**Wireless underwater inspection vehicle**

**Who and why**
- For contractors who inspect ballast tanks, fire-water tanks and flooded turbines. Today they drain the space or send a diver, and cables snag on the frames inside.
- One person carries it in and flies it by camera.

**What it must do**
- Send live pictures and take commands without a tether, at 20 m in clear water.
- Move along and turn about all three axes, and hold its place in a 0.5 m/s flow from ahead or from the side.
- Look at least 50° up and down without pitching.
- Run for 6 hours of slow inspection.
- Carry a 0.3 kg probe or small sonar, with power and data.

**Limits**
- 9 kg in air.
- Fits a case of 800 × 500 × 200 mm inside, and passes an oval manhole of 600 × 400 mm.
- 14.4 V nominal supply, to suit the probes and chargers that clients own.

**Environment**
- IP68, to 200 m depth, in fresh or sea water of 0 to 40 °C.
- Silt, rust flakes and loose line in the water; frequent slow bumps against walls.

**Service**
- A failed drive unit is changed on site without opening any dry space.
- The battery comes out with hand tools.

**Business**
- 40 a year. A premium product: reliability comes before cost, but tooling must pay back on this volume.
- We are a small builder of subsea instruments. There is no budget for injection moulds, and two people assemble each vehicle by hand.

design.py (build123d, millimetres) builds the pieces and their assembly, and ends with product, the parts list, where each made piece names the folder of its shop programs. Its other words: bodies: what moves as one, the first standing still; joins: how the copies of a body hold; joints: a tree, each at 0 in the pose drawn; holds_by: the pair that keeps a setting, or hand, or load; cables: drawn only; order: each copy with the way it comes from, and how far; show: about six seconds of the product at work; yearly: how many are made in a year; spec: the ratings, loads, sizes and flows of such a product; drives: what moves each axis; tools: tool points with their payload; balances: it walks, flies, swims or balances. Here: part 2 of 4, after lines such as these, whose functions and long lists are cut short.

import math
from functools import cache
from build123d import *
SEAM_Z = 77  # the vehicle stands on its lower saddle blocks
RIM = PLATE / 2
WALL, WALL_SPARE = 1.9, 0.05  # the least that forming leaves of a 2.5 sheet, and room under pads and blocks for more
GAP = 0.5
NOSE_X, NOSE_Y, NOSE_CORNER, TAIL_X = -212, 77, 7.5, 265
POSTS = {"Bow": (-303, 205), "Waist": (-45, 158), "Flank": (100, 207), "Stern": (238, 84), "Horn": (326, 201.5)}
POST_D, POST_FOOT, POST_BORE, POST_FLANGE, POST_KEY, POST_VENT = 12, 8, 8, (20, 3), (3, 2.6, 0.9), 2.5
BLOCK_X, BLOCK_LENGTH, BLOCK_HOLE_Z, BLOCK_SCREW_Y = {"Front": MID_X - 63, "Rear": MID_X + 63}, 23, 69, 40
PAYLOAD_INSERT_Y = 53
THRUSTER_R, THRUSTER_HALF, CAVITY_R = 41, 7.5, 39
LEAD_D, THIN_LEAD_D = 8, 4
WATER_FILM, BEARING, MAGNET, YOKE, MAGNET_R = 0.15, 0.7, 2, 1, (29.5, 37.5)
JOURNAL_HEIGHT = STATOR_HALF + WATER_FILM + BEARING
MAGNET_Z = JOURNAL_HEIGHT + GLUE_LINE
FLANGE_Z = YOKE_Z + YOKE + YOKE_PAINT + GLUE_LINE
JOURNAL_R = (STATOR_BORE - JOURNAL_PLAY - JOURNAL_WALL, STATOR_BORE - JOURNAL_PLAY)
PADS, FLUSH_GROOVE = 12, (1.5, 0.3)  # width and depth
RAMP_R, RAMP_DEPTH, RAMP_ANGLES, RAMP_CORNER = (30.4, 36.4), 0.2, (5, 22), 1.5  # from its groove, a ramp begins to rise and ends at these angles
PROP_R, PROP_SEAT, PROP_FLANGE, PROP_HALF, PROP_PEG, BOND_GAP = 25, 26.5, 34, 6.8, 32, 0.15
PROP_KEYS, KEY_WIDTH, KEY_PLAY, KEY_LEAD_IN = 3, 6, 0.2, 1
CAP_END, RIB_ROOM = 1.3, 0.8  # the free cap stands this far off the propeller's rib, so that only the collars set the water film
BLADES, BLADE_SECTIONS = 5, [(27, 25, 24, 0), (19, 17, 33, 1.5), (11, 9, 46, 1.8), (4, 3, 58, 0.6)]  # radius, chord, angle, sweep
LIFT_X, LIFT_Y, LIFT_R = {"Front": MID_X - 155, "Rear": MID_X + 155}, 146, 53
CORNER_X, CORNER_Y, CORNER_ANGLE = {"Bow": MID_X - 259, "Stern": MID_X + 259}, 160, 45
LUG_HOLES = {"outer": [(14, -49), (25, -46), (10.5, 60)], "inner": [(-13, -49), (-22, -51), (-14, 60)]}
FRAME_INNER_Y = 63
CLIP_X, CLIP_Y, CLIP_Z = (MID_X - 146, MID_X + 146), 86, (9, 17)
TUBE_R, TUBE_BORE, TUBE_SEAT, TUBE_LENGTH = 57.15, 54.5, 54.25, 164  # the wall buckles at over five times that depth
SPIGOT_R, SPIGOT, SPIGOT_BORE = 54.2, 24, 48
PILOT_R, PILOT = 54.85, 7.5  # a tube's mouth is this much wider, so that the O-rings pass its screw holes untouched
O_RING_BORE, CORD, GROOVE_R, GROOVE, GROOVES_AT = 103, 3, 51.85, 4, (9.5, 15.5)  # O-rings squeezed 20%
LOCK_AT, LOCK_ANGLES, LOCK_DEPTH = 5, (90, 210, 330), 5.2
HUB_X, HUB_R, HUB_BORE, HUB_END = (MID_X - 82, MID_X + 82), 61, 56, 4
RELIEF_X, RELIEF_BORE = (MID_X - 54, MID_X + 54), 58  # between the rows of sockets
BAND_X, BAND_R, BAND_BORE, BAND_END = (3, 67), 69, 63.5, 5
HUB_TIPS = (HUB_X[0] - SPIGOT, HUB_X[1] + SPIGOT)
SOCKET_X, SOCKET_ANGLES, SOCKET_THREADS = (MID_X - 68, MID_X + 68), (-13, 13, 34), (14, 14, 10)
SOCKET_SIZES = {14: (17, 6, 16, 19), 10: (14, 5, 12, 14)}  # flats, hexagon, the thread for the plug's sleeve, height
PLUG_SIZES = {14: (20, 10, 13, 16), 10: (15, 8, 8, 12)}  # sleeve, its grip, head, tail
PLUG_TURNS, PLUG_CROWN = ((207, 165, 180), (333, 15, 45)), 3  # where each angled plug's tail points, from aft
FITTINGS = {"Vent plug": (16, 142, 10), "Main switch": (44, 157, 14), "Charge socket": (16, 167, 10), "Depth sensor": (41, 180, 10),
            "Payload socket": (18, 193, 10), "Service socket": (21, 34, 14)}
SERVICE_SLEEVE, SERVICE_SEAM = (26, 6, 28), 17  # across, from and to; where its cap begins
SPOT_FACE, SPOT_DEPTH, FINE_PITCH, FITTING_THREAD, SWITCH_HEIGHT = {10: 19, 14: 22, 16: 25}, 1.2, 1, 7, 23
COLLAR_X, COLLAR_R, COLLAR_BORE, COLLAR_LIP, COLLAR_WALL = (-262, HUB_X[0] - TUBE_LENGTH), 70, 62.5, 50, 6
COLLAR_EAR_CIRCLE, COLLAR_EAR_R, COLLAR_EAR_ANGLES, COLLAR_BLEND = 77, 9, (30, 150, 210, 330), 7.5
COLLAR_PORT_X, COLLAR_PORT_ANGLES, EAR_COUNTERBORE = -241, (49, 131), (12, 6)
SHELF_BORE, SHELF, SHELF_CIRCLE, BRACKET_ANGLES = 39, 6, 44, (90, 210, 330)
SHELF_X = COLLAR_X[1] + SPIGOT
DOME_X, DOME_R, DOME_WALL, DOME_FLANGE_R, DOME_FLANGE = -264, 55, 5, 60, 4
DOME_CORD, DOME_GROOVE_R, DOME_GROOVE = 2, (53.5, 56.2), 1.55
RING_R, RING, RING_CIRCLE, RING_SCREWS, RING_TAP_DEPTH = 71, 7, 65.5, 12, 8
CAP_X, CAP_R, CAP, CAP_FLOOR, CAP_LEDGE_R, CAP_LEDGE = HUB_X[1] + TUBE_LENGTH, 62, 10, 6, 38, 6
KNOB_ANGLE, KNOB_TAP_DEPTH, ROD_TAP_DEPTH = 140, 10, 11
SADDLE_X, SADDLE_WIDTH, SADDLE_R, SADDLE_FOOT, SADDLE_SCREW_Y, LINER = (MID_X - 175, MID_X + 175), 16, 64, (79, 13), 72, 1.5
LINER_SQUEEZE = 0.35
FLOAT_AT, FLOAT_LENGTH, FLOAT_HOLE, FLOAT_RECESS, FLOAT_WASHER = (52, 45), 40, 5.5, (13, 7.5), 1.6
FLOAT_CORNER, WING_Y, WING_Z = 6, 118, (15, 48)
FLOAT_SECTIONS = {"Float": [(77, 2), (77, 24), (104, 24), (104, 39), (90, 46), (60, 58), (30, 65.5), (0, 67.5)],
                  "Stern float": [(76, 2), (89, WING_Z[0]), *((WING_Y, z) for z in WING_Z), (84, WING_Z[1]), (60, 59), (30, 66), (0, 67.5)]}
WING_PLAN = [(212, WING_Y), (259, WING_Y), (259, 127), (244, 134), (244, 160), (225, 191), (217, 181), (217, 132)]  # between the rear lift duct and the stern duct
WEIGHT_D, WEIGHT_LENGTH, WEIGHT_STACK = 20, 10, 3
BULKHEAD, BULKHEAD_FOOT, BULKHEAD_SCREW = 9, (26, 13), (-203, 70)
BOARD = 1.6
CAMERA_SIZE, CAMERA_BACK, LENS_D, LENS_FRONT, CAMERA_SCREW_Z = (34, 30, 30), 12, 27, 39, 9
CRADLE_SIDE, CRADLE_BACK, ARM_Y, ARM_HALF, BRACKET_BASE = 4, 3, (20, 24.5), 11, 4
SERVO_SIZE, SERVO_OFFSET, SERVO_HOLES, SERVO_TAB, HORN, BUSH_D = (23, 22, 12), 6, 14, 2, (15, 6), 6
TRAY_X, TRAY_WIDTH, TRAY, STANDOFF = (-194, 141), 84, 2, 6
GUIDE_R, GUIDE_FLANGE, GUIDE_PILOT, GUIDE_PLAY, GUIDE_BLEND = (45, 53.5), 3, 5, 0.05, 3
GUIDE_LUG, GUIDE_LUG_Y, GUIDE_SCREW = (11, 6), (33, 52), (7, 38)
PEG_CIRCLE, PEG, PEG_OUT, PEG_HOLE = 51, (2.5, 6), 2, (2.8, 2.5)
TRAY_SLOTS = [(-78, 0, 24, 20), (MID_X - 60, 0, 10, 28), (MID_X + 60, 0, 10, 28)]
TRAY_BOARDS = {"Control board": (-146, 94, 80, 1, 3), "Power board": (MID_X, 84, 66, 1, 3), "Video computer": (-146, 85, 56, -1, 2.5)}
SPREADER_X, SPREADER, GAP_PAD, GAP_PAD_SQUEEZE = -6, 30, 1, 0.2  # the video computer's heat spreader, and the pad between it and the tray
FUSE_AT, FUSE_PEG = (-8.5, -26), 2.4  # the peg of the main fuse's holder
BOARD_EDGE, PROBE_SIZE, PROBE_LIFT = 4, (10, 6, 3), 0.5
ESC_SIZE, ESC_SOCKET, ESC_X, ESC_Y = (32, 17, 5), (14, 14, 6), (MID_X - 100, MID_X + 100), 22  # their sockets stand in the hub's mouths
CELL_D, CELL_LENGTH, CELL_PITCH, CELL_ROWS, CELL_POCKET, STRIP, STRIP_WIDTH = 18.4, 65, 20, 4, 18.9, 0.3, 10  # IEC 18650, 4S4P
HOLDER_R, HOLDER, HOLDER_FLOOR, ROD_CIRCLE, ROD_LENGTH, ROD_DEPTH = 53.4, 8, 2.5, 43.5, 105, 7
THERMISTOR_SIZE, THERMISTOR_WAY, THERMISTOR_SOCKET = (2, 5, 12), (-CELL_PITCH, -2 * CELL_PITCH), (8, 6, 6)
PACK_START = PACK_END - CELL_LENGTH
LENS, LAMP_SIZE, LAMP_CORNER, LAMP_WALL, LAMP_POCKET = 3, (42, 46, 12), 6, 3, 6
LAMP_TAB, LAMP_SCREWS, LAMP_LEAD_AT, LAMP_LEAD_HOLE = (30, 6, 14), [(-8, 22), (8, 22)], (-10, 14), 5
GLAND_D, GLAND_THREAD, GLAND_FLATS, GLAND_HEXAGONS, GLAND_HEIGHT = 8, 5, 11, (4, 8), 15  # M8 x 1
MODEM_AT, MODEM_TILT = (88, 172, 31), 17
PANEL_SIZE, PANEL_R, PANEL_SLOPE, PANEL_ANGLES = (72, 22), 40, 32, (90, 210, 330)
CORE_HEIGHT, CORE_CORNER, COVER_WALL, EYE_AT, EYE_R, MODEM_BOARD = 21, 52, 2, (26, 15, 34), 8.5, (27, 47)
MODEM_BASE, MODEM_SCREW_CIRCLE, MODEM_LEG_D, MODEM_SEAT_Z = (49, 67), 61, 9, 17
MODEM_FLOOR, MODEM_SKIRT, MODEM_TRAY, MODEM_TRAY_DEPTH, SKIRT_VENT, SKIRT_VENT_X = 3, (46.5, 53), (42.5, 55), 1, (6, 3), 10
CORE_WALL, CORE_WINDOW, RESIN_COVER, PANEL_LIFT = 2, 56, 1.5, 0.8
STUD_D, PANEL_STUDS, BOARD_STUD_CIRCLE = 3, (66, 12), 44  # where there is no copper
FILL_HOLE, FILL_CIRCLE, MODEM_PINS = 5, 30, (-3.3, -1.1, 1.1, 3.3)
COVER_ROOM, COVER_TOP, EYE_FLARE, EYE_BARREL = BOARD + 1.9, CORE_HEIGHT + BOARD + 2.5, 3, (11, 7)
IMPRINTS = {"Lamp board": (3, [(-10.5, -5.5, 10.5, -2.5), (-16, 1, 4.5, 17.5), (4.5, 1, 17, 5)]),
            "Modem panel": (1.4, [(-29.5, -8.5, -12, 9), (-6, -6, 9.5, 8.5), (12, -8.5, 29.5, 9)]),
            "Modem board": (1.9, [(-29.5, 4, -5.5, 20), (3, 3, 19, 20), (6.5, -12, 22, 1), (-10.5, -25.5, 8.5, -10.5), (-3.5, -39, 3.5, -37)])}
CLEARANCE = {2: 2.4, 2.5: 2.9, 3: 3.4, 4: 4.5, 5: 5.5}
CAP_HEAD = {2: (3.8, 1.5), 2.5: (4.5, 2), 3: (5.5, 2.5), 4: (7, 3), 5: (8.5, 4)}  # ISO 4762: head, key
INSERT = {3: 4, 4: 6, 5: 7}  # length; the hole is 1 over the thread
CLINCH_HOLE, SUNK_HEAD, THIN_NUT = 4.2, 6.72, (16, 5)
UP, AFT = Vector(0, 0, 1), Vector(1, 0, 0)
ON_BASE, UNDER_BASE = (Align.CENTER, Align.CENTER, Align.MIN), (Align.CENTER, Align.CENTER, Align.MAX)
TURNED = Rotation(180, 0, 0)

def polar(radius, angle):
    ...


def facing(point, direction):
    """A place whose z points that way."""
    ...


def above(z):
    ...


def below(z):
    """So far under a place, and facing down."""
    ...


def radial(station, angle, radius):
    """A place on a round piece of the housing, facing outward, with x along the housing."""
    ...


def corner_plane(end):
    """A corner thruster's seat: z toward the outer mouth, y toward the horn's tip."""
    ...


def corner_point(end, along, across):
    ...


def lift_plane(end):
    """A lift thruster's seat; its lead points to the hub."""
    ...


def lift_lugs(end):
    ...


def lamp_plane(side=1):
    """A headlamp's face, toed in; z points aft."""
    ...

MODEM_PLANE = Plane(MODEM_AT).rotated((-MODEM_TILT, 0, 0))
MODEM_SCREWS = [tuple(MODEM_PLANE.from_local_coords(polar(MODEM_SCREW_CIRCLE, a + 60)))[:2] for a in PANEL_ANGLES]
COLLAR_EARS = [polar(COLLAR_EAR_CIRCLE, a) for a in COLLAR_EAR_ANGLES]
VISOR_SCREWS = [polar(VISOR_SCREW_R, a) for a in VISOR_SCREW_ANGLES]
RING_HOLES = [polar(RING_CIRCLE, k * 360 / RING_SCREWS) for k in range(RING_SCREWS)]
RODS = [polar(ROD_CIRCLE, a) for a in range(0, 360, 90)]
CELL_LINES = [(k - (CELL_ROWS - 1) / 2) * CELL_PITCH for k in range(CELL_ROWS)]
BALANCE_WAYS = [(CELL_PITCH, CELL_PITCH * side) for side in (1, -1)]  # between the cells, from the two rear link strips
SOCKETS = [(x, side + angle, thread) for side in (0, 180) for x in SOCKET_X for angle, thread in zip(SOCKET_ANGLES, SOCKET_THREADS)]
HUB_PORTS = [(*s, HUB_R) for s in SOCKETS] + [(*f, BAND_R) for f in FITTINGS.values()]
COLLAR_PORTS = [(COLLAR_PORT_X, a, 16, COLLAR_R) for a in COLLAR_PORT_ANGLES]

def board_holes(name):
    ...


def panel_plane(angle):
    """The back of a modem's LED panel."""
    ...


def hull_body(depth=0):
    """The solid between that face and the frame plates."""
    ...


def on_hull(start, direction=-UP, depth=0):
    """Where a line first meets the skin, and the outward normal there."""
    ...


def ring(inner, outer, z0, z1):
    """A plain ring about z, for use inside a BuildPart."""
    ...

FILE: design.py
def make_bearing_ring(hand):
    """The wearing part: it covers a magnet and runs on a race, with its collar in the bore. Grooves flush grit out, and the ramp behind each builds
    a water film of 0.03 under 29 N, or 0.02 once 0.15 has worn off. A face is loaded in one sense of turning only, so the ramps have the propeller's hand."""
    (groove, groove_depth), middle = FLUSH_GROOVE, sum(RAMP_R) / 2
    toe, heel = (polar(middle, angle)[1] for angle in RAMP_ANGLES)
    with BuildPart() as bearing:
        add(ring(JOURNAL_R[0], MAGNET_R[1], 0, BEARING))
        with BuildSketch(Plane.XY.offset(BEARING - RAMP_DEPTH)) as land:
            Circle(RAMP_R[1])
            Circle(RAMP_R[0], mode=Mode.SUBTRACT)
            with Locations((0, -hand * (heel + RAMP_CORNER) / 2)):
                Rectangle(CAVITY_R, heel + RAMP_CORNER, align=(Align.MIN, Align.CENTER), mode=Mode.INTERSECT)
            fillet(land.vertices(), RAMP_CORNER)
        pocket = extrude(amount=RAMP_DEPTH, dir=UP, mode=Mode.PRIVATE)
        slope = Plane((0, -hand * toe, BEARING - RAMP_DEPTH), z_dir=(0, hand * RAMP_DEPTH, heel - toe))
        with PolarLocations(0, PADS):
            add(split(pocket, slope, mode=Mode.PRIVATE), mode=Mode.SUBTRACT)
        add(ring(*JOURNAL_R, 0, JOURNAL_HEIGHT))
        with BuildSketch(Plane.YZ.offset(PROP_R)):
            with Locations((0, BEARING - groove_depth + JOURNAL_HEIGHT)):
                SlotOverall(2 * JOURNAL_HEIGHT, groove, rotation=90)
        cutter = extrude(amount=CAVITY_R - PROP_R, mode=Mode.PRIVATE)
        with PolarLocations(0, PADS):
            add(cutter, mode=Mode.SUBTRACT)
    return bearing.part


def drive_pegs():
    return [(PROP_PEG, 0), (-PROP_PEG, 0)]


def make_propeller(hand):
    """Bonded into one rotor cap, against its rib. Its three keys run through both caps, so that neither half can turn against the other."""
    with BuildPart() as propeller:
        for radius, chord, angle, sweep in BLADE_SECTIONS:
            with BuildSketch(Plane.YZ.offset(radius)):
                with Locations((sweep * hand, 0)):
                    SlotOverall(chord, 1 + radius / 45, rotation=angle * hand)
        blade = loft(mode=Mode.PRIVATE)
        with PolarLocations(0, BLADES):
            add(blade)
        Cylinder(PROP_R + 0.6, 2 * FLANGE_Z, mode=Mode.INTERSECT)
        with BuildSketch(Plane.XZ):
            rib = JOURNAL_R[0] - KEY_PLAY
            Polygon((PROP_R, 0.6 - PROP_HALF), (PROP_R + 1, -PROP_HALF), (PROP_SEAT, -PROP_HALF), (PROP_SEAT, -CAP_END), (rib, -CAP_END), (rib, CAP_END - RIB_ROOM),
                    (PROP_SEAT, CAP_END - RIB_ROOM), (PROP_SEAT, PROP_HALF), (PROP_R + 1, PROP_HALF), (PROP_R, PROP_HALF - 0.6), align=None)
        revolve(axis=Axis.Z)
        with BuildSketch(Plane.YZ.offset(PROP_R + 1)) as flank:
            Rectangle(KEY_WIDTH, 2 * PROP_HALF)
            chamfer(flank.vertices(), KEY_LEAD_IN)
        key = extrude(amount=rib - PROP_R, mode=Mode.PRIVATE)
        with PolarLocations(0, PROP_KEYS):
            add(key)
        Cylinder(rib, 2 * THRUSTER_HALF, mode=Mode.INTERSECT)
    return propeller.part


def make_rotor_cap():
    """Bonded with a yoke, a magnet and a bearing ring into half a rotor, with a border between two poles on a notch, so that the halves attract on any key.
    A ring gauge centres the pieces within 0.05 while they cure. The halves pull their collars together with 64 N, over the whole thrust, and pull apart
    without tools; the duct's flange keeps the free one on its keys."""
    bore, pilot, hub = PROP_SEAT + BOND_GAP, JOURNAL_R[0] - 0.1, MAGNET_R[0] - BOND_GAP
    with BuildPart() as cap:
        with BuildSketch(Plane.XZ):
            Polygon((bore, CAP_END + 0.3), (bore + 0.3, CAP_END), (pilot, CAP_END), (pilot, MAGNET_Z), (hub, MAGNET_Z), (hub, FLANGE_Z), (PROP_FLANGE, FLANGE_Z),
                    (PROP_FLANGE, PROP_HALF), (bore, PROP_HALF), align=None)
        revolve(axis=Axis.Z)
        with BuildSketch():
            with PolarLocations(PROP_SEAT, PROP_KEYS):
                Rectangle(4, KEY_WIDTH + 2 * KEY_PLAY)
            Circle(JOURNAL_R[0], mode=Mode.INTERSECT)
        extrude(amount=PROP_HALF, mode=Mode.SUBTRACT)
        with Locations(*[(x, y, FLANGE_Z) for x, y in drive_pegs()]):
            Cylinder(1, YOKE, align=UNDER_BASE)
    return cap.part


def make_magnet_ring():
    """A Halbach array: segments that are magnetised along the ring lead the flux from pole to pole, so that the thin yoke doesn't saturate.
    Its strong face, at z = 0, looks at the coils."""
    with BuildPart() as magnet:
        add(ring(*MAGNET_R, 0, MAGNET))
    return magnet.part


def make_yoke():
    with BuildPart() as yoke:
        add(ring(*MAGNET_R, 0, YOKE))
        with Locations(*drive_pegs()):
            Hole(1 + BOND_GAP)
    return yoke.part


# ======================================================================== Pressure housing
def spigot_outline(shoulder, way):
    """From the shoulder to the tip, over the pilot, the two O-ring grooves and the lead-in: (radius, z)."""
    steps = [(PILOT_R, 0), (PILOT_R, PILOT), (SPIGOT_R, PILOT + 1.5)]
    for at in GROOVES_AT:
        steps += [(SPIGOT_R, at), (GROOVE_R, at), (GROOVE_R, at + GROOVE), (SPIGOT_R, at + GROOVE)]
    steps += [(SPIGOT_R, SPIGOT - 2), (SPIGOT_R - 0.7, SPIGOT)]
    return [(r, shoulder + way * z) for r, z in steps]


def lock_places(shoulder, way, radius=PILOT_R):
    return [radial(shoulder + way * LOCK_AT, angle, radius) for angle in LOCK_ANGLES]


def port_seat(station, angle, thread, radius):
    return radial(station, angle, radius - SPOT_DEPTH)


def port_cutters(ports):
    """A tapped hole in a flat sealing face for each port."""
    return [port_seat(*port) * cutter for port in ports for cutter in
            (Solid.make_cylinder(SPOT_FACE[port[2]] / 2, 5), Solid.make_cylinder(port[2] / 2, 10, Plane.XY.offset(-10)))]


def hub_outside():
    (front, rear), (start, end) = HUB_X, BAND_X
    return [*spigot_outline(front, -1)[::-1], (HUB_R - 0.5, front), (HUB_R, front + 0.5), (HUB_R, start), (BAND_R - 1, start), (BAND_R, start + 1),
            (BAND_R, end - 1), (BAND_R - 1, end), (HUB_R, end), (HUB_R, rear - 0.5), (HUB_R - 0.5, rear), *spigot_outline(rear, 1)]


HUB_RECESSES = [(HUB_BORE, HUB_X[0] + HUB_END, HUB_X[1] - HUB_END), (RELIEF_BORE, *RELIEF_X), (BAND_BORE, BAND_X[0] + BAND_END, BAND_X[1] - BAND_END)]
PEG_PLACES = [facing((0, PEG_CIRCLE, tip), UP * way) for tip, way in zip(HUB_TIPS, (-1, 1))]


def make_hub():
    with BuildPart() as hub:
        with BuildSketch(Plane.XZ):
            front, rear = HUB_TIPS
            Polygon(*hub_outside(), (SPIGOT_BORE + 1, rear), (SPIGOT_BORE, rear - 1), (SPIGOT_BORE, front + 1), (SPIGOT_BORE + 1, front), align=None)
        revolve(axis=Axis.Z)
        for radius, start, end in HUB_RECESSES:
            with Locations((0, 0, start)):
                Cylinder(radius, end - start, align=ON_BASE, mode=Mode.SUBTRACT)
        add(port_cutters(HUB_PORTS), mode=Mode.SUBTRACT)
        with Locations(*lock_places(HUB_X[0], -1), *lock_places(HUB_X[1], 1)):
            Cylinder(1.5, LOCK_DEPTH, align=UNDER_BASE, mode=Mode.SUBTRACT)
        with Locations(*PEG_PLACES):
            Cylinder(PEG_HOLE[0] / 2, PEG_HOLE[1], align=UNDER_BASE, mode=Mode.SUBTRACT)
    return hub.part


def tube_seat_outline():
    """Inside one end, from the mouth in: (radius, depth)."""
    return [(PILOT_R + 0.4, 0), (PILOT_R + 0.1, 0.3), (PILOT_R + 0.1, PILOT), (TUBE_SEAT, PILOT + 2), (TUBE_SEAT, SPIGOT + 1), (TUBE_BORE, SPIGOT + 3)]


def tube_locks():
    return lock_places(0, 1, TUBE_R) + lock_places(TUBE_LENGTH, -1, TUBE_R)


def make_tube():
    with BuildPart() as tube:
        with BuildSketch(Plane.XZ):
            seat = tube_seat_outline()
            Polygon((TUBE_R, 0), (TUBE_R, TUBE_LENGTH), *[(r, TUBE_LENGTH - z) for r, z in seat], *seat[::-1], align=None)
        revolve(axis=Axis.Z)
        with Locations(*tube_locks()):
            CounterSinkHole(CLEARANCE[3] / 2, SUNK_HEAD / 2, 5, 90)
    return tube.part


def collar_section(blend=COLLAR_BLEND):
    with BuildSketch(mode=Mode.PRIVATE) as section:
        Circle(COLLAR_R)
        with Locations(*COLLAR_EARS):
            Circle(COLLAR_EAR_R)
        fillet([v for v in section.vertices() if abs(math.hypot(v.X, v.Y) - COLLAR_R) < 0.01 and abs(v.Y) > 1], blend)
    return section.sketch


COLLAR_RECESS = (COLLAR_BORE, COLLAR_X[0] + COLLAR_WALL, COLLAR_X[1] - COLLAR_WALL)


def make_collar():
    """Carries the dome in front, and the camera on its inner shelf."""
    front, rear = COLLAR_X
    with BuildPart() as collar:
        with BuildSketch(Plane.XY.offset(front)):
            add(collar_section())
        extrude(amount=rear - front)
        with BuildSketch(Plane.XZ):
            Polygon((0, rear), *spigot_outline(rear, 1), (0, SHELF_X), align=None)
        revolve(axis=Axis.Z)
        for radius, start, end in (COLLAR_RECESS, (COLLAR_LIP, front, COLLAR_RECESS[2]), (SPIGOT_BORE, front, SHELF_X - SHELF), (SHELF_BORE, front, SHELF_X)):
            with Locations((0, 0, start)):
                Cylinder(radius, end - start, align=ON_BASE, mode=Mode.SUBTRACT)
        add(ring(*DOME_GROOVE_R, front, front + DOME_GROOVE), mode=Mode.SUBTRACT)
        with Locations(*[facing((*p, front), -UP) for p in RING_HOLES]):
            Hole(1.25, RING_TAP_DEPTH)
        with Locations(*[facing((*p, front), -UP) for p in COLLAR_EARS]):
            CounterBoreHole(CLEARANCE[4] / 2, EAR_COUNTERBORE[0] / 2, EAR_COUNTERBORE[1], rear - front)
        with Locations(*[(*polar(SHELF_CIRCLE, a), SHELF_X) for a in BRACKET_ANGLES]):
            Hole(1.5, SHELF)
        add(port_cutters(COLLAR_PORTS), mode=Mode.SUBTRACT)
        with Locations(*lock_places(rear, 1)):
            Cylinder(1.5, LOCK_DEPTH, align=UNDER_BASE, mode=Mode.SUBTRACT)
    return collar.part


def make_dome():
    with BuildPart() as dome:
        Sphere(DOME_R, arc_size1=-90, arc_size2=0, align=UNDER_BASE)
        with Locations((0, 0, COLLAR_X[0] - DOME_X)):
            Cylinder(DOME_FLANGE_R, DOME_FLANGE, align=UNDER_BASE)
        Sphere(DOME_R - DOME_WALL, arc_size1=-90, arc_size2=0, align=UNDER_BASE, mode=Mode.SUBTRACT)
        Cylinder(DOME_R - DOME_WALL, DOME_FLANGE, align=ON_BASE, mode=Mode.SUBTRACT)
    return dome.part


def make_dome_ring():
    with BuildPart() as clamp:
        with BuildSketch(Plane.XZ):
            bore, recess = DOME_R + GAP, DOME_FLANGE_R + 0.2
            Polygon((recess + 0.5, 0), (RING_R, 0), (RING_R, RING - 1), (RING_R - 1, RING), (bore + 1, RING), (bore, RING - 1),
                    (bore, DOME_FLANGE), (recess, DOME_FLANGE), (recess, 0.5), align=None)
        revolve(axis=Axis.Z)
        with Locations(*RING_HOLES):
            Hole(CLEARANCE[2.5] / 2)
    return clamp.part


def cap_outside():
    return [*spigot_outline(0, -1)[::-1], (CAP_R - 0.5, 0), (CAP_R, 0.5), (CAP_R, CAP - 1.5), (CAP_R - 1.5, CAP)]


def make_rear_cap():
    with BuildPart() as cap:
        with BuildSketch(Plane.XZ):
            floor = CAP - CAP_FLOOR
            Polygon(*cap_outside(), (0, CAP), (0, floor), (CAP_LEDGE_R, floor), (CAP_LEDGE_R, -CAP_LEDGE), (SPIGOT_BORE, -CAP_LEDGE), (SPIGOT_BORE, -SPIGOT), align=None)
        revolve(axis=Axis.Z)
        with Locations(*[(*p, -CAP_LEDGE) for p in RODS]):
            Cylinder(2, ROD_TAP_DEPTH, align=ON_BASE, mode=Mode.SUBTRACT)
        with Locations(*lock_places(0, -1)):
            Cylinder(1.5, LOCK_DEPTH, align=UNDER_BASE, mode=Mode.SUBTRACT)
        with Locations(radial(CAP / 2, KNOB_ANGLE, CAP_R)):
            Cylinder(2, KNOB_TAP_DEPTH, align=UNDER_BASE, mode=Mode.SUBTRACT)
    return cap.part


def make_o_ring(bore, cord):
    with BuildPart() as o_ring:
        Torus((bore + cord) / 2, cord / 2)
    return o_ring.part


def make_fitting(thread, flats, nut, body_d, height, cup=0):
    """A bought bulkhead fitting: thread, hexagon and round body, with a cup in its end."""
    with BuildPart() as fitting:
        Cylinder(body_d / 2, height, align=ON_BASE)
        chamfer(fitting.edges().sort_by(Axis.Z)[-1], 1)
        if flats:
            with BuildSketch():
                RegularPolygon(flats / 2, 6, major_radius=False)
            extrude(amount=nut)
        Cylinder(thread / 2, FITTING_THREAD, align=UNDER_BASE)
        if cup:
            add(ring(cup / 4, cup / 2, height - 3, height), mode=Mode.SUBTRACT)
    return fitting.part


def make_port_plug():
    with BuildPart() as plug:
        add(make_fitting(16, 0, 0, 24, 10, cup=19))
        with Locations((0, 0, 7)):
            Cylinder(7, 3.5, align=ON_BASE)
        fillet(plug.edges().filter_by(GeomType.CIRCLE).sort_by(Axis.Z)[-1], 3)
    return plug.part


def make_service_socket():
    """With its cap screwed on."""
    d, start, end = SERVICE_SLEEVE
    with BuildPart() as socket:
        with Locations((0, 0, start)):
            Cylinder(d / 2, end - start, align=ON_BASE)
        chamfer(socket.edges().filter_by(GeomType.CIRCLE), 1.5)
        add(ring(d / 2 - 0.5, d, SERVICE_SEAM, SERVICE_SEAM + 0.5), mode=Mode.SUBTRACT)
        add(make_fitting(14, 18, start, 16, SERVICE_SEAM))
    return socket.part


def make_wet_plug(thread):
    """The origin is the socket's mouth."""
    (sleeve, grip, head, tail), bore = PLUG_SIZES[thread], SOCKET_SIZES[thread][2]
    with BuildPart() as plug:
        with Locations((0, 0, -grip)):
            Cylinder(sleeve / 2, grip + PLUG_CROWN, align=ON_BASE)
        chamfer(plug.edges().filter_by(GeomType.CIRCLE), 0.5)
        Cylinder(head / 2, PLUG_CROWN + head + 1, align=ON_BASE)
        fillet(plug.edges().filter_by(GeomType.CIRCLE).sort_by(Axis.Z)[-1], 1)
        with Locations(facing((0, 0, plug_tail(thread).Z), AFT)):
            Cone(head / 2 - 0.5, head / 2 - 1.5, tail, align=ON_BASE)
        Cylinder(bore / 2, grip, align=UNDER_BASE, mode=Mode.SUBTRACT)
    return plug.part


def plug_tail(thread):
    """Where the lead leaves an angled plug, along x."""
    _, _, head, tail = PLUG_SIZES[thread]
    return Vector(tail, 0, PLUG_CROWN + head / 2)


def make_switch_knob():
    with BuildPart() as knob:
        Cylinder(10.5, 8, align=ON_BASE)
        chamfer(knob.edges().sort_by(Axis.Z)[-1], 1)
        Cylinder(7.5, 8, align=ON_BASE, mode=Mode.SUBTRACT)
    return knob.part


def make_switch():
    with BuildPart() as switch:
        add(make_fitting(14, 0, 0, 21, SWITCH_HEIGHT))
        Cylinder(7.45, SWITCH_HEIGHT + 6, align=ON_BASE)
    return switch.part


def make_cap_knob():
    with BuildPart() as knob:
        Cylinder(4.5, 8, align=ON_BASE)
        fillet(knob.edges().sort_by(Axis.Z)[-1], 2)
        Cylinder(2, 6, align=UNDER_BASE)
    return knob.part


# ======================================================================== Saddles, floats and weights
def make_saddle():
    """Two of them clamp a tube and the side frames between their feet."""
    reach, height = SADDLE_FOOT
    with BuildPart() as saddle:
        with BuildSketch(Plane.YZ):
            Circle(SADDLE_R)
            Rectangle(2 * reach, 2 * height)
            with Locations(FLOAT_AT, (-FLOAT_AT[0], FLOAT_AT[1])):
                Circle(7)
                Circle(2.5, mode=Mode.SUBTRACT)
            Circle(TUBE_R + LINER - LINER_SQUEEZE, mode=Mode.SUBTRACT)
            split(bisect_by=Plane.ZX.offset(RIM))
        extrude(amount=SADDLE_WIDTH / 2, both=True)
        for y, d in ((SADDLE_SCREW_Y, CLEARANCE[4]), (-SADDLE_SCREW_Y, 5)):
            with Locations((0, y, height)):
                Hole(d / 2, height)
    return saddle.part


def make_liner():
    with BuildPart() as liner:
        add(ring(TUBE_R, TUBE_R + LINER, -SADDLE_WIDTH / 2, SADDLE_WIDTH / 2))
    return liner.part


def make_bulkhead():
    """Two of them close the nose behind the collar and tie it to the side frames."""
    length, height = BULKHEAD_FOOT
    with BuildPart() as bulkhead:
        with BuildSketch(Plane.YZ.offset(COLLAR_X[1])):
            Circle(COLLAR_R)
            Rectangle(2 * (NOSE_Y - 1), 2 * COLLAR_EARS[0][1])
            with Locations(*COLLAR_EARS):
                Circle(COLLAR_EAR_R)
                Circle(2.5, mode=Mode.SUBTRACT)
            with Locations(*VISOR_SCREWS):
                Circle(4.5)
                Circle(2, mode=Mode.SUBTRACT)
            Circle(TUBE_R + 0.3, mode=Mode.SUBTRACT)
            split(bisect_by=Plane.ZX.offset(RIM))
        extrude(amount=BULKHEAD)
        with Locations(*[(COLLAR_X[1] + length / 2, side * (FRAME_INNER_Y + NOSE_Y - 1) / 2, RIM) for side in (1, -1)]):
            Box(length, NOSE_Y - 1 - FRAME_INNER_Y, height - RIM, align=ON_BASE)
        x, y = BULKHEAD_SCREW
        for y, d in ((y, CLEARANCE[4]), (-y, 5)):
            with Locations((x, y, height)):
                Hole(d / 2, height)
    return bulkhead.part


FLOAT_SCREWS = [(FLOAT_AT[0] * side, FLOAT_AT[1]) for side in (1, -1)]
FLOAT_X = SADDLE_X[1] + SADDLE_WIDTH / 2
FLOAT_POST_WAYS = [facing((POSTS["Stern"][1] * side, 55, POSTS["Stern"][0] - FLOAT_X), (0, 1, 0)) for side in (1, -1)]

def make_float(name):
    """An arch over the rear tube. The stern posts pass through the wide one."""
    half = FLOAT_SECTIONS[name]
    with BuildPart() as block:
        with BuildSketch() as section:
            Polygon(*half, *[(-y, z) for y, z in half[-2::-1]], align=None)
            Circle(TUBE_R + GAP, mode=Mode.SUBTRACT)
            fillet([v for v in section.vertices() if abs(v.X) < WING_Y - GAP], FLOAT_CORNER)
        extrude(amount=FLOAT_LENGTH)
        with Locations(*[(*p, FLOAT_LENGTH) for p in FLOAT_SCREWS]):
            CounterBoreHole(FLOAT_HOLE / 2, FLOAT_RECESS[0] / 2, FLOAT_RECESS[1])
        if name == "Stern float":
            with Locations(*FLOAT_POST_WAYS):
                Hole(POST_D / 2 + 1)
    return block.part


def make_wing_float():
    """Bonded to a tip of the stern float. Turned over, it fits the other side."""
    with BuildPart() as wing:
        with BuildSketch() as plan:
            Polygon(*WING_PLAN, align=None)
            fillet([v for v in plan.vertices() if v.Y > WING_Y + GAP], FLOAT_CORNER)
        extrude(amount=(WING_Z[1] - WING_Z[0]) / 2, both=True)
    return wing.part


def make_trim_weight():
    with BuildPart() as weight:
        Cylinder(WEIGHT_D / 2, WEIGHT_LENGTH, align=ON_BASE)
        chamfer(weight.edges().filter_by(GeomType.CIRCLE), 0.5)
        Hole(CLEARANCE[4] / 2)
    return weight.part


def make_cable_clip():
    with BuildPart() as clip:
        with BuildSketch(Plane.YZ):
            Rectangle(12, CLIP_Z[1] + 4 - RIM, align=(Align.CENTER, Align.MIN))
            for z, d in zip(CLIP_Z, (LEAD_D, THIN_LEAD_D)):
                with Locations((0, z - RIM)):
                    Circle(d / 2 + 0.4, mode=Mode.SUBTRACT)
                    Rectangle(8, d * 0.7, align=(Align.MAX, Align.CENTER), mode=Mode.SUBTRACT)
        extrude(amount=4, both=True)
    return clip.part


# ======================================================================== Camera: origin at the dome's centre, hull axes
def make_camera():
    length, width, height = CAMERA_SIZE
    with BuildPart() as camera:
        with Locations((CAMERA_BACK - length / 2, 0, 0)):
            Box(length, width, height)
        fillet(camera.edges().filter_by(Axis.X), 3)
        with Locations(facing((-LENS_FRONT, 0, 0), AFT)):
            Cylinder(LENS_D / 2, LENS_FRONT, align=ON_BASE)
            Cone(LENS_D / 2 - 2, 6, 3, align=ON_BASE, mode=Mode.SUBTRACT)
        with Locations(*[facing((CAMERA_BACK, 0, z), AFT) for z in (-CAMERA_SCREW_Z, CAMERA_SCREW_Z)]):
            Hole(1, 5)
    return camera.part


CRADLE_Y = CAMERA_SIZE[1] / 2 + 0.3 + CRADLE_SIDE
SERVO_PLANE = Plane.XZ.offset(ARM_Y[0] + 0.5)  # the top of the servo's case; z points to port


def horn_sketch(play=0):
    with BuildSketch(mode=Mode.PRIVATE) as horn:
        with Locations(((HORN[0] - HORN[1]) / 2, 0)):
            SlotOverall(HORN[0] + 2 * play, HORN[1] + 2 * play)
    return horn.sketch


def make_cradle():
    height = CAMERA_SIZE[2]
    with BuildPart() as cradle:
        with BuildSketch(Plane.XZ) as side:
            with Locations((CAMERA_BACK + CRADLE_BACK, 0)):
                Rectangle(CAMERA_BACK + CRADLE_BACK + 14, height + 6, align=(Align.MAX, Align.CENTER))
            fillet(side.vertices().group_by(Axis.X)[0], 10)
        extrude(amount=CRADLE_Y, both=True)
        with Locations((CAMERA_BACK, 0, 0)):
            Box(40, 2 * (CRADLE_Y - CRADLE_SIDE), height + 0.6, align=(Align.MAX, Align.CENTER, Align.CENTER), mode=Mode.SUBTRACT)
        with BuildSketch(Plane.XZ.offset(CRADLE_Y)):
            add(horn_sketch(BOND_GAP))
        extrude(amount=-2.5, mode=Mode.SUBTRACT)
        with Locations(facing((0, CRADLE_Y, 0), (0, 1, 0))):
            Hole(2 + BOND_GAP, CRADLE_SIDE)
        with Locations(*[facing((CAMERA_BACK + CRADLE_BACK, 0, z), AFT) for z in (-CAMERA_SCREW_Z, CAMERA_SCREW_Z)]):
            Hole(CLEARANCE[2] / 2, CRADLE_BACK)
        with Locations((CAMERA_BACK, 0, 0)):
            Box(3 * CRADLE_BACK, 18, 6, mode=Mode.SUBTRACT)  # for the camera's plug
    return cradle.part


SERVO_SCREWS = [(SERVO_OFFSET + way * SERVO_HOLES, 0) for way in (-1, 1)]


def make_camera_bracket():
    base = SHELF_X - SHELF - DOME_X
    with BuildPart() as bracket:
        with BuildSketch(Plane.YZ.offset(base)):
            Circle(SPIGOT_BORE - 0.3)
            RectangleRounded(2 * ARM_Y[0], 56, 8, mode=Mode.SUBTRACT)
            with Locations(*[polar(SHELF_CIRCLE, a) for a in BRACKET_ANGLES]):
                Circle(CLEARANCE[3] / 2, mode=Mode.SUBTRACT)
        extrude(amount=-BRACKET_BASE)
        with BuildSketch(Plane.XZ.offset(ARM_Y[0]), Plane.XZ.offset(-ARM_Y[1])) as arm:
            Polygon((-13, -ARM_HALF), (20, -ARM_HALF), (base, -20), (base, 20), (20, ARM_HALF), (-13, ARM_HALF), align=None)
            fillet(arm.vertices().group_by(Axis.X)[0], 7)
        extrude(amount=ARM_Y[1] - ARM_Y[0])
        with BuildSketch(Plane.XZ.offset(ARM_Y[0])):
            with Locations((SERVO_OFFSET, 0)):
                Rectangle(SERVO_SIZE[0] + 0.4, SERVO_SIZE[2] + 0.4)
            with Locations(*SERVO_SCREWS):
                Circle(0.85)
        extrude(amount=ARM_Y[1] - ARM_Y[0], mode=Mode.SUBTRACT)
        with Locations(facing((0, ARM_Y[1], 0), (0, 1, 0))):
            Hole(BUSH_D / 2, ARM_Y[1] - ARM_Y[0])
    return bracket.part


def make_servo():
    length, height, width = SERVO_SIZE
    with BuildPart() as servo:
        with BuildSketch(SERVO_PLANE):
            with Locations((SERVO_OFFSET, 0)):
                RectangleRounded(length, width, 1)
        extrude(amount=height)
        with BuildSketch(Plane.XZ.offset(ARM_Y[1])):
            with Locations((SERVO_OFFSET, 0)):
                Rectangle(2 * SERVO_HOLES + 5, width)
            with Locations(*SERVO_SCREWS):
                Circle(1.2, mode=Mode.SUBTRACT)
        extrude(amount=SERVO_TAB)
        with Locations(SERVO_PLANE.location):
            Cylinder(2.55, 4, align=ON_BASE, mode=Mode.SUBTRACT)
    return servo.part


def make_servo_horn():
    with BuildPart() as horn:
        with BuildSketch(Plane.XZ.offset(CRADLE_Y)):
            add(horn_sketch())
        extrude(amount=-2.5)
        with Locations(Plane.XZ.offset(CRADLE_Y).location):
            Cylinder(2.5, ARM_Y[0] + 4.4 - CRADLE_Y, align=ON_BASE)
    return horn.part


def make_bush():
    with BuildPart() as bush:
        add(ring(2.03, BUSH_D / 2 + 0.025, 0, ARM_Y[1] - ARM_Y[0]))
        add(ring(2.03, BUSH_D / 2 + 1.5, ARM_Y[1] - ARM_Y[0], ARM_Y[1] - CRADLE_Y - 0.2))
    return bush.part


# ======================================================================== Tray, boards and battery
def standoff_places(name):
    x, *_, side, _ = TRAY_BOARDS[name]
    return [facing((x + dx, dy, -side * TRAY / 2), UP * side) for dx, dy in board_holes(name)]


GUIDE_SCREWS = [(tip + way * GUIDE_SCREW[0], GUIDE_SCREW[1] * side) for tip, way in zip(HUB_TIPS, (-1, 1)) for side in (1, -1)]


def make_tray():
    """Carries the boards and leads their heat to the guides. The tubes slide off over it; unplugged at the hub's mouths, it draws out forward."""
    with BuildPart() as tray:
        with BuildSketch(Plane.XY.offset(-TRAY / 2)):
            with Locations((sum(TRAY_X) / 2, 0)):
                RectangleRounded(TRAY_X[1] - TRAY_X[0], TRAY_WIDTH, 2)
            for x, y, length, width in TRAY_SLOTS:
                with Locations((x, y)):
                    RectangleRounded(length, width, 4, mode=Mode.SUBTRACT)
            with Locations(*[tuple(place.position)[:2] for name in TRAY_BOARDS for place in standoff_places(name)]):
                Circle(CLINCH_HOLE / 2, mode=Mode.SUBTRACT)
            with Locations(*GUIDE_SCREWS):
                Circle(CLEARANCE[3] / 2, mode=Mode.SUBTRACT)
        extrude(amount=TRAY)
    return tray.part


def guide_lugs():
    """Seen along the housing."""
    with BuildSketch(mode=Mode.PRIVATE) as lugs:
        with Locations(*[(side * sum(GUIDE_LUG_Y) / 2, -TRAY / 2) for side in (1, -1)]):
            Rectangle(GUIDE_LUG_Y[1] - GUIDE_LUG_Y[0], GUIDE_LUG[1], align=(Align.CENTER, Align.MAX))
    return lugs.sketch


def guide_window():
    with BuildSketch(mode=Mode.PRIVATE) as window:
        Circle(GUIDE_R[0])
        add(guide_lugs(), mode=Mode.SUBTRACT)
        fillet([v for v in window.vertices() if abs(v.X) > GUIDE_LUG_Y[0] + 1 and v.Y < -GAP], GUIDE_BLEND)
    return window.sketch


GUIDE_TAPS = [facing((GUIDE_SCREW[1] * side, -TRAY / 2, GUIDE_SCREW[0]), (0, 1, 0)) for side in (1, -1)]


def make_tray_guide():
    """One on each of the hub's tips holds the tray and, bedded in thermal paste, leads its heat into the wet wall. z points out of the hub."""
    with BuildPart() as guide:
        Cylinder(GUIDE_R[1], GUIDE_FLANGE, align=ON_BASE)
        Cylinder(SPIGOT_BORE - GUIDE_PLAY, GUIDE_PILOT, align=UNDER_BASE)
        with BuildSketch():
            add(guide_window())
        extrude(amount=GUIDE_PILOT, both=True, mode=Mode.SUBTRACT)
        with BuildSketch(Plane.XY.offset(GUIDE_FLANGE)):
            add(guide_lugs())
        extrude(amount=GUIDE_LUG[0] - GUIDE_FLANGE)
        with Locations(*GUIDE_TAPS):
            Hole(1.5, GUIDE_LUG[1])
        with Locations((0, PEG_CIRCLE, GUIDE_FLANGE)):
            Hole(PEG[0] / 2 - 0.01, GUIDE_FLANGE)
    return guide.part


def make_motor_controller():
    """With its thruster's plug in the socket at its outer end."""
    with BuildPart() as controller:
        add(make_slab(*ESC_SIZE))
        with Locations((ESC_SIZE[0] / 2, 0, ESC_SIZE[2])):
            Box(*ESC_SOCKET, align=(Align.MAX, Align.CENTER, Align.MIN))
    return controller.part


def make_tray_board(name):
    _, length, width, _, screw = TRAY_BOARDS[name]
    with BuildPart() as board:
        with BuildSketch():
            RectangleRounded(length, width, 3)
            with Locations(*board_holes(name)):
                Circle(screw / 2 + 0.1, mode=Mode.SUBTRACT)
            if name == "Power board":
                with Locations(FUSE_AT):
                    Circle(FUSE_PEG / 2, mode=Mode.SUBTRACT)
        extrude(amount=BOARD)
    return board.part


def make_video_computer():
    """The processor lies on the board's back, and passes its heat through a spreader and a gap pad into the tray."""
    with BuildPart() as computer:
        add(make_tray_board("Video computer"))
        with Locations((SPREADER_X, 0)):
            Box(SPREADER, SPREADER, STANDOFF - GAP_PAD + GAP_PAD_SQUEEZE, align=UNDER_BASE)  # processor under its heat spreader
        with Locations((30, -9, BOARD), (30, 9, BOARD)):
            Box(21, 16, 13, align=ON_BASE)  # sockets for Ethernet and for the modems' lines
    return computer.part


def make_slab(length, width, height, edge=1):
    with BuildPart() as slab:
        Box(length, width, height, align=ON_BASE)
        fillet(slab.edges().filter_by(Axis.Z), edge)
    return slab.part


def make_cell():
    """A flat-topped cell; an insulating ring covers the can's rim round the plus pole."""
    with BuildPart() as cell:
        Cylinder(CELL_D / 2, CELL_LENGTH, align=ON_BASE)
        chamfer(cell.edges().filter_by(GeomType.CIRCLE), 0.4)
        add(ring(4, 6, CELL_LENGTH - 1, CELL_LENGTH), mode=Mode.SUBTRACT)
    return cell.part


def make_cell_strip(rows):
    """One strip along a row of cells, or a ladder over two rows."""
    with BuildPart() as strip:
        with BuildSketch():
            RectangleRounded((CELL_ROWS - 1) * CELL_PITCH + STRIP_WIDTH, (rows - 1) * CELL_PITCH + STRIP_WIDTH, 4)
            if rows > 1:
                with GridLocations(CELL_PITCH, CELL_PITCH, CELL_ROWS - 1, rows - 1):
                    Rectangle(CELL_PITCH - STRIP_WIDTH, CELL_PITCH - STRIP_WIDTH, mode=Mode.SUBTRACT)
        extrude(amount=STRIP)
    return strip.part


def make_cell_holder():
    """Each cell has a pocket of its own, and bears on four corners of the floor. The strips are welded on from outside, in the channels between these."""
    length, width = 2 * CELL_LINES[-1] + STRIP_WIDTH + 1, STRIP_WIDTH + 1
    with BuildPart() as holder:
        Cylinder(HOLDER_R, HOLDER, align=ON_BASE)
        chamfer(holder.edges().filter_by(GeomType.CIRCLE), 0.5)
        with BuildSketch(Plane.XY.offset(HOLDER_FLOOR)):
            with GridLocations(CELL_PITCH, CELL_PITCH, CELL_ROWS, CELL_ROWS):
                Circle(CELL_POCKET / 2)
        extrude(amount=HOLDER, mode=Mode.SUBTRACT)
        with BuildSketch():
            with GridLocations(0, CELL_PITCH, 1, CELL_ROWS):
                Rectangle(length, width)
            with GridLocations(CELL_PITCH, 0, CELL_ROWS, 1):
                Rectangle(width, length)
        extrude(amount=HOLDER_FLOOR, mode=Mode.SUBTRACT)
        with Locations(*RODS):
            Hole(CLEARANCE[4] / 2)
        with Locations(*BALANCE_WAYS, THERMISTOR_WAY):
            Hole(1.5)
    return holder.part


def make_thermistor():
    """Bedded in thermal adhesive on the middle of an inner cell, the warmest of the pack. The origin is on that cell's axis."""
    height, width, length = THERMISTOR_SIZE
    with BuildPart() as thermistor:
        Box(CELL_D / 2 + height, width, length, align=(Align.MIN, Align.CENTER, Align.CENTER))
        Cylinder(CELL_D / 2, length, mode=Mode.SUBTRACT)
    return thermistor.part


# ======================================================================== Headlamps: z aft from the face, y up
LAMP_BOARD = above(LENS + LAMP_POCKET) * Rotation(0, 180, 0)
LAMP_GLAND = Pos(*LAMP_LEAD_AT, LENS + LAMP_SIZE[2])
LAMP_BOARD_HOLE = (-LAMP_LEAD_AT[0], LAMP_LEAD_AT[1])


def lamp_pocket(play=0):
    return LAMP_SIZE[0] - 2 * (LAMP_WALL + play), LAMP_SIZE[1] - 2 * (LAMP_WALL + play), LAMP_CORNER - LAMP_WALL


def make_lamp_body():
    width, height, depth = LAMP_SIZE
    with BuildPart() as body:
        with BuildSketch(Plane.XY.offset(LENS)):
            RectangleRounded(width, height, LAMP_CORNER)
        extrude(amount=depth)
        with BuildSketch(Plane.XY.offset(LENS)):
            RectangleRounded(*lamp_pocket())
        extrude(amount=LAMP_POCKET, mode=Mode.SUBTRACT)
        with Locations((0, RIM, LENS + depth)):
            Box(width, *LAMP_TAB[1:], align=(Align.CENTER, Align.MIN, Align.MIN))
        with Locations(*[facing((x, RIM, z), (0, -1, 0)) for x, z in LAMP_SCREWS]):
            Hole(1.5, LAMP_TAB[1])
        with Locations(LAMP_GLAND):
            Hole(GLAND_D / 2, LAMP_SIZE[2] - LAMP_POCKET)
    return body.part


def make_lamp_gland():
    """An O-ring under its hexagon seals on the lamp's back, and its nut squeezes a rubber sleeve on the lead's jacket, which takes any pull."""
    foot, nut = GLAND_HEXAGONS
    with BuildPart() as gland:
        Cylinder(GLAND_D / 2, GLAND_THREAD, align=UNDER_BASE)
        Cylinder(GLAND_FLATS / 2 - 1, GLAND_HEIGHT, align=ON_BASE)
        for start, height in ((0, foot), (GLAND_HEIGHT - nut - 1, nut)):
            with BuildSketch(Plane.XY.offset(start)):
                RegularPolygon(GLAND_FLATS / 2, 6, major_radius=False)
            extrude(amount=height)
        Hole(THIN_LEAD_D / 2)
    return gland.part


def make_lamp_board():
    with BuildPart() as board:
        with BuildSketch():
            RectangleRounded(*lamp_pocket(0.3))
            with Locations(LAMP_BOARD_HOLE):
                Circle(LAMP_LEAD_HOLE / 2, mode=Mode.SUBTRACT)
        extrude(amount=BOARD)
    return board.part


def imprint(name):
    """The room that a board's parts take in the resin."""
    depth, groups = IMPRINTS[name]
    with BuildPart(mode=Mode.PRIVATE) as room:
        for x0, y0, x1, y1 in groups:
            with Locations((x0, y0, BOARD)):
                Box(x1 - x0, y1 - y0, depth, align=Align.MIN)
    return room.part


def make_lamp_resin():
    """Fills the body to the brim, and down round the jacket's end to the gland, before the lens is laid on: no air is left for the water's pressure to crush."""
    with BuildPart() as resin:
        with BuildSketch(Plane.XY.offset(LENS)):
            RectangleRounded(*lamp_pocket())
        extrude(amount=LAMP_POCKET)
        with Locations(LAMP_BOARD):
            add([make_lamp_board(), imprint("Lamp board")], mode=Mode.SUBTRACT)
        with Locations(LAMP_GLAND * above(-GLAND_THREAD)):
            spare = LAMP_SIZE[2] - LAMP_POCKET - GLAND_THREAD
            Cylinder(GLAND_D / 2, spare, align=UNDER_BASE)
            Cylinder(THIN_LEAD_D / 2, spare + BOARD, align=UNDER_BASE, mode=Mode.SUBTRACT)
    return resin.part


def make_lamp_lens():
    """Fills the horn's open end."""
    plane, upper = lamp_plane(), []
    for angle in range(6, 180, 12):
        way = plane.x_dir * polar(1, angle)[0] + UP * polar(1, angle)[1]
        reach = min((on_hull(start, way, WALL)[0] - start).length for start in (plane.origin, plane.offset(LENS).origin))
        upper.append(polar(reach - GAP, angle))
    with BuildPart() as lens:
        with BuildSketch():
            with BuildLine():
                Spline(*upper, *[(x, -y) for x, y in upper[::-1]], periodic=True)
            make_face()
        extrude(amount=LENS)
    return lens.part


# ======================================================================== Optical modems
def modem_outline(side, corner):
    """A triangle with its sides so far from the middle and its corners cut off."""
    half = (2 * side - corner) / math.sqrt(3)
    return [tuple(Vector(corner, way * half).rotate(Axis.Z, angle + 60))[:2] for angle in PANEL_ANGLES for way in (-1, 1)]


def modem_frustum(out, z0, z1):
    """The solid whose sloping faces lie so far outside the backs of the LED panels."""
    c, s = polar(1, PANEL_SLOPE)
    side = lambda z: PANEL_R + (out - BOARD) / c - (z - 1) * s / c
    sections = [Wire.make_polygon([(*p, z) for p in modem_outline(side(z), CORE_CORNER + out - z / 4)]) for z in (z0, z1)]
    return Solid.make_loft(sections, ruled=True)


MODEM_SOCKET, MODEM_NUT = below(MODEM_FLOOR) * Rotation(0, 0, 180), above(-MODEM_TRAY_DEPTH)


@cache
def modem_tray():
    """What the resin fills in the bracket's floor: a shallow tray, and the holes that it is poured through."""
    with BuildPart(mode=Mode.PRIVATE) as tray:
        with BuildSketch():
            Polygon(*modem_outline(*MODEM_TRAY), align=None)
        extrude(amount=-MODEM_TRAY_DEPTH)
        with PolarLocations(FILL_CIRCLE, len(PANEL_ANGLES), PANEL_ANGLES[0]):
            Cylinder(FILL_HOLE / 2, MODEM_FLOOR, align=UNDER_BASE)
    return tray.part


@cache
def modem_core():
    """Three pillars, one at each corner. Studs on them hold the panels and the board clear, so that the resin lies behind all copper."""
    top = CORE_HEIGHT - RESIN_COVER
    with BuildPart(mode=Mode.PRIVATE) as core:
        add(modem_frustum(-RESIN_COVER, -MODEM_TRAY_DEPTH, top))
        add(modem_frustum(-RESIN_COVER - CORE_WALL, -MODEM_FLOOR, CORE_HEIGHT), mode=Mode.SUBTRACT)
        with Locations(*[panel_plane(angle).location for angle in PANEL_ANGLES]):
            Box(CORE_WINDOW, 2 * PANEL_SIZE[1], 2 * CORE_WALL + RESIN_COVER, align=UNDER_BASE, mode=Mode.SUBTRACT)
            with GridLocations(*PANEL_STUDS, 2, 2):
                Cylinder(STUD_D / 2, RESIN_COVER + CORE_WALL / 2, align=UNDER_BASE)
        with Locations(above(CORE_HEIGHT)), PolarLocations(BOARD_STUD_CIRCLE, len(PANEL_ANGLES), PANEL_ANGLES[0] + 60):
            Cylinder(STUD_D / 2, RESIN_COVER + CORE_WALL, align=UNDER_BASE)
    return core.part


def make_modem_bracket():
    """Follows the shell, stands on the side frame by three legs and is the floor of the potted block. The air under it leaves by two slots at its highest corner."""
    with BuildPart() as bracket:
        with BuildSketch(MODEM_PLANE) as base:
            Polygon(*modem_outline(*MODEM_BASE), align=None)
            fillet(base.vertices(), 3)
        extrude(amount=-22)
        with BuildSketch(MODEM_PLANE.offset(-MODEM_FLOOR)):
            Polygon(*modem_outline(*MODEM_SKIRT), align=None)
        extrude(amount=-22, mode=Mode.SUBTRACT)
        with BuildSketch(MODEM_PLANE.offset(-MODEM_FLOOR)):
            with GridLocations(2 * SKIRT_VENT_X, 0, 2, 1):
                Rectangle(SKIRT_VENT[0], MODEM_BASE[1] + 1, align=(Align.CENTER, Align.MAX))
        extrude(amount=-SKIRT_VENT[1], mode=Mode.SUBTRACT)
        add(hull_body().moved(Pos(0, 0, 0.3)), mode=Mode.SUBTRACT)
        split(bisect_by=Plane.XY.offset(2 * RIM))
        add(MODEM_PLANE.location * modem_tray(), mode=Mode.SUBTRACT)
        add(MODEM_PLANE.location * modem_core())
        with Locations(MODEM_PLANE.location):
            Hole(SOCKET_THREADS[2] / 2 + 0.25, MODEM_FLOOR)
        for x, y in MODEM_SCREWS:
            with Locations((x, y, RIM)):
                Cylinder(MODEM_LEG_D / 2, MODEM_AT[2] - (y - MODEM_AT[1]) * math.tan(math.radians(MODEM_TILT)) - RIM - 1.5, align=ON_BASE)
                Cylinder(CLEARANCE[3] / 2, SEAM_Z, align=ON_BASE, mode=Mode.SUBTRACT)
            with Locations((x, y, MODEM_SEAT_Z)):
                Cylinder(3, SEAM_Z, align=ON_BASE, mode=Mode.SUBTRACT)
    return bracket.part


def make_modem_panel():
    with BuildPart() as panel:
        with BuildSketch():
            RectangleRounded(*PANEL_SIZE, 3)
        extrude(amount=BOARD)
    return panel.part


def make_modem_board():
    with BuildPart() as board:
        with BuildSketch():
            Polygon(*modem_outline(*MODEM_BOARD), align=None)
        extrude(amount=BOARD)
    return board.part


@cache
def make_receiver():
    """Three photodiodes in barrels, behind filters, on a stem."""
    barrel, reach = EYE_BARREL
    with BuildPart() as receiver:
        with Locations(EYE_AT):
            Sphere(EYE_R - 1.6)
            Cylinder(5, EYE_AT[2] - CORE_HEIGHT - BOARD, align=UNDER_BASE)
        for angle in PANEL_ANGLES:
            with Locations(facing(EYE_AT, (*polar(1, angle), 0.5)) * above(reach)):
                Cylinder(barrel / 2, reach - 2, align=UNDER_BASE)
                Cylinder(barrel / 2 - 1, 0.5, align=UNDER_BASE, mode=Mode.SUBTRACT)
    return receiver.part


def cover_form(wall, z0):
    """The cover's inside, or with its wall the outside: a wedge with a hump over the receiver."""
    radius = EYE_R + GAP + wall
    with BuildPart(mode=Mode.PRIVATE) as form:
        add(modem_frustum(COVER_ROOM + wall, z0, COVER_TOP + wall))
        if wall:
            fillet(form.edges().filter_by(lambda edge: edge.center().Z > 1), wall)
        with BuildSketch(Plane.XZ.shift_origin((0, 0, EYE_AT[2]))):
            with BuildLine():
                crown = CenterArc((0, 0), radius, 20, 70)
                Polyline(crown @ 1, (0, COVER_TOP - EYE_AT[2]), (radius + EYE_FLARE, COVER_TOP - EYE_AT[2]), crown @ 0)
            make_face()
        add(Pos(*EYE_AT[:2]) * revolve(axis=Axis.Z, mode=Mode.PRIVATE))
    return form.part


def make_modem_cover():
    """The mould for the resin, which stays on as its skin."""
    with BuildPart() as cover:
        add(cover_form(COVER_WALL, 0))
        add(cover_form(0, -1), mode=Mode.SUBTRACT)
    return cover.part


def make_modem_resin():
    """Poured under vacuum through the three holes in the upturned bracket. It leaves no hollow, and lies on both faces of every board."""
    with BuildPart() as resin:
        add([cover_form(0, 0), modem_tray()])
        add(modem_core(), mode=Mode.SUBTRACT)
        with Locations(*[panel_plane(angle).location for angle in PANEL_ANGLES]):
            add([make_modem_panel(), imprint("Modem panel")], mode=Mode.SUBTRACT)
        with Locations(above(CORE_HEIGHT)):
            add([make_modem_board(), imprint("Modem board")], mode=Mode.SUBTRACT)
        add([make_receiver(), MODEM_NUT * make_thin_nut()], mode=Mode.SUBTRACT)
        with Locations(above(-MODEM_FLOOR)):
            Cylinder(SOCKET_THREADS[2] / 2, FITTING_THREAD, align=ON_BASE, mode=Mode.SUBTRACT)
    return resin.part


# ======================================================================== Fasteners
@cache
def make_cap_screw(d, length):
    head, key = CAP_HEAD[d]
    with BuildPart() as screw:
        Cylinder(head / 2, d, align=ON_BASE)
        chamfer(screw.edges().sort_by(Axis.Z)[-1], d / 10)
        Cylinder(d / 2, length, align=UNDER_BASE)
        with BuildSketch(Plane.XY.offset(d)):
            RegularPolygon(key / 2, 6, major_radius=False)
        extrude(amount=-0.55 * d, mode=Mode.SUBTRACT)
    return screw.part


def make_lock_screw():
    sink = (SUNK_HEAD - 3) / 2
    with BuildPart() as screw:
        Cone(1.5, SUNK_HEAD / 2, sink, align=UNDER_BASE)
        Cylinder(1.5, 6, align=UNDER_BASE)
        with BuildSketch():
            RegularPolygon(1, 6, major_radius=False)
        extrude(amount=-1.3, mode=Mode.SUBTRACT)
    return screw.part


def make_tapping_screw():
    with BuildPart() as screw:
        Cylinder(2.1, 1.8, align=ON_BASE)
        fillet(screw.edges().sort_by(Axis.Z)[-1], 0.8)
        Cylinder(1.1, 6.5, align=UNDER_BASE)
    return screw.part


@cache
def make_sleeve(bore, d, z0, z1):
    """An insert, a standoff, a washer or, without a bore, a pin or a rod."""
    with BuildPart() as sleeve:
        with Locations((0, 0, z0)):
            Cylinder(d / 2, z1 - z0, align=ON_BASE)
        if bore:
            Hole(bore / 2)
    return sleeve.part


def make_insert(d):
    return make_sleeve(d, d + 1, -INSERT[d], 0)


def make_clinch_nut():
    with BuildPart() as nut:
        Cylinder(3.15, 1.5, align=ON_BASE)
        Cylinder(CLINCH_HOLE / 2, 0.9, align=UNDER_BASE)
        Hole(1.5)
    return nut.part


def make_thin_nut():
    flats, height = THIN_NUT
    with BuildPart() as nut:
        with BuildSketch():
            RegularPolygon(flats / 2, 6, major_radius=False)
        extrude(amount=height)
        Hole(SOCKET_THREADS[2] / 2)
    return nut.part


def make_lock_nut():
    with BuildPart() as nut:
        with BuildSketch():
            RegularPolygon(3.5, 6, major_radius=False)
        extrude(amount=3.2)
        Cylinder(3.2, 5, align=ON_BASE)
        Hole(2)
    return nut.part


# ======================================================================== Assembly
HULL = Pos(0, 0, SEAM_Z)
SIDES = [HULL, HULL * TURNED]  # starboard and port, or upper and lower
HOUSING = HULL * Plane.YZ.location
CAMERA = HULL * Pos(DOME_X, 0, 0)
MODEMS = [side * MODEM_PLANE.location for side in SIDES]
LAMPS = [side * lamp_plane().location for side in SIDES]
SEAT_PLANES = {"Bow": corner_plane("Bow"), "Front": lift_plane("Front"), "Rear": lift_plane("Rear"), "Stern": corner_plane("Stern")}
SEATS = [side * plane.location for side in SIDES for plane in SEAT_PLANES.values()]
HANDS = "RLRLLRLR"  # neighbours turn opposite ways
ROTOR_FACES = [face for seat in SEATS for face in (seat, seat * TURNED)]
SHOULDERS = [(COLLAR_X[1], 1), (HUB_X[0], -1), (HUB_X[1], 1), (CAP_X, -1)]  # of the four spigots, and the way each points
TUBES = [HOUSING * Pos(0, 0, x) for x in (COLLAR_X[1], HUB_X[1])]
CLAMP_SCREWS = [*((x, SADDLE_SCREW_Y) for x in SADDLE_X), BULKHEAD_SCREW]
HOLDERS = [HOUSING * Pos(0, 0, PACK_START - HOLDER_FLOOR), HOUSING * Pos(0, 0, CAP_X - SPIGOT) * TURNED]
THERMISTOR = HOUSING * Location((CELL_LINES[1], CELL_LINES[1], PACK_START + CELL_LENGTH / 2), 225)
GUIDES = [HOUSING * above(tip) * Rotation(0, turn, 0) for tip, turn in zip(HUB_TIPS, (180, 0))]
# The leak probes lie in the three lowest places: the floors of both tubes, and of the hub's band
PROBES = [*(guide * Pos(0, PROBE_SIZE[1] / 2 + PROBE_LIFT - GUIDE_R[1], GUIDE_FLANGE) for guide in GUIDES),
          HOUSING * Pos(0, PROBE_SIZE[1] / 2 + PROBE_LIFT - BAND_BORE, BAND_X[0] + BAND_END)]
POST_SEATS = [Pos(x, y * side, RIM) for side in (1, -1) for x, y in POSTS.values()]
DUCT_LUGS = [Pos(*corner_point(end, *p), 0) for end in CORNER_X for lugs in LUG_HOLES.values() for p in lugs]
COVER_LUGS = [Pos(*p, 0) for end in LIFT_X for p in lift_lugs(end)]


def both(*places):
    return [side * place for side in SIDES for place in places]


def ahead(x, point):
    """On the housing at this station, facing forward."""
    return HOUSING * Pos(*point, x) * TURNED


def saddle_faces(side, x, way):
    """Where floats and weights are screwed to a saddle, facing forward (-1) or aft (1)."""
    return [side * facing((x + way * SADDLE_WIDTH / 2, y, z), AFT * way) for y, z in FLOAT_SCREWS]


def payload_seats(side, end):
    return [side * facing((BLOCK_X[end], PAYLOAD_INSERT_Y * way, BLOCK_HOLE_Z), (0, way, 0)) for way in (1, -1)]


def fitting_seat(name):
    return HOUSING * port_seat(*FITTINGS[name], BAND_R)


def socket_seats(thread):
    return [HOUSING * port_seat(*socket, HUB_R) for socket in SOCKETS if socket[2] == thread]


def plug_seat(e, k):
    """On the mouth of the starboard side's front (0) or rear (1) socket number k, with x along the plug's tail."""
    thread = SOCKET_THREADS[k]
    return Plane.YZ.location * port_seat(SOCKET_X[e], SOCKET_ANGLES[k], thread, HUB_R) * above(SOCKET_SIZES[thread][-1]) * Rotation(0, 0, PLUG_TURNS[e][k])


def plug_seats(thread):
    return both(*[plug_seat(e, k) for e in (0, 1) for k, size in enumerate(SOCKET_THREADS) if size == thread])


MODEM_PLUG_SEAT = MODEM_SOCKET * above(SOCKET_SIZES[10][-1])
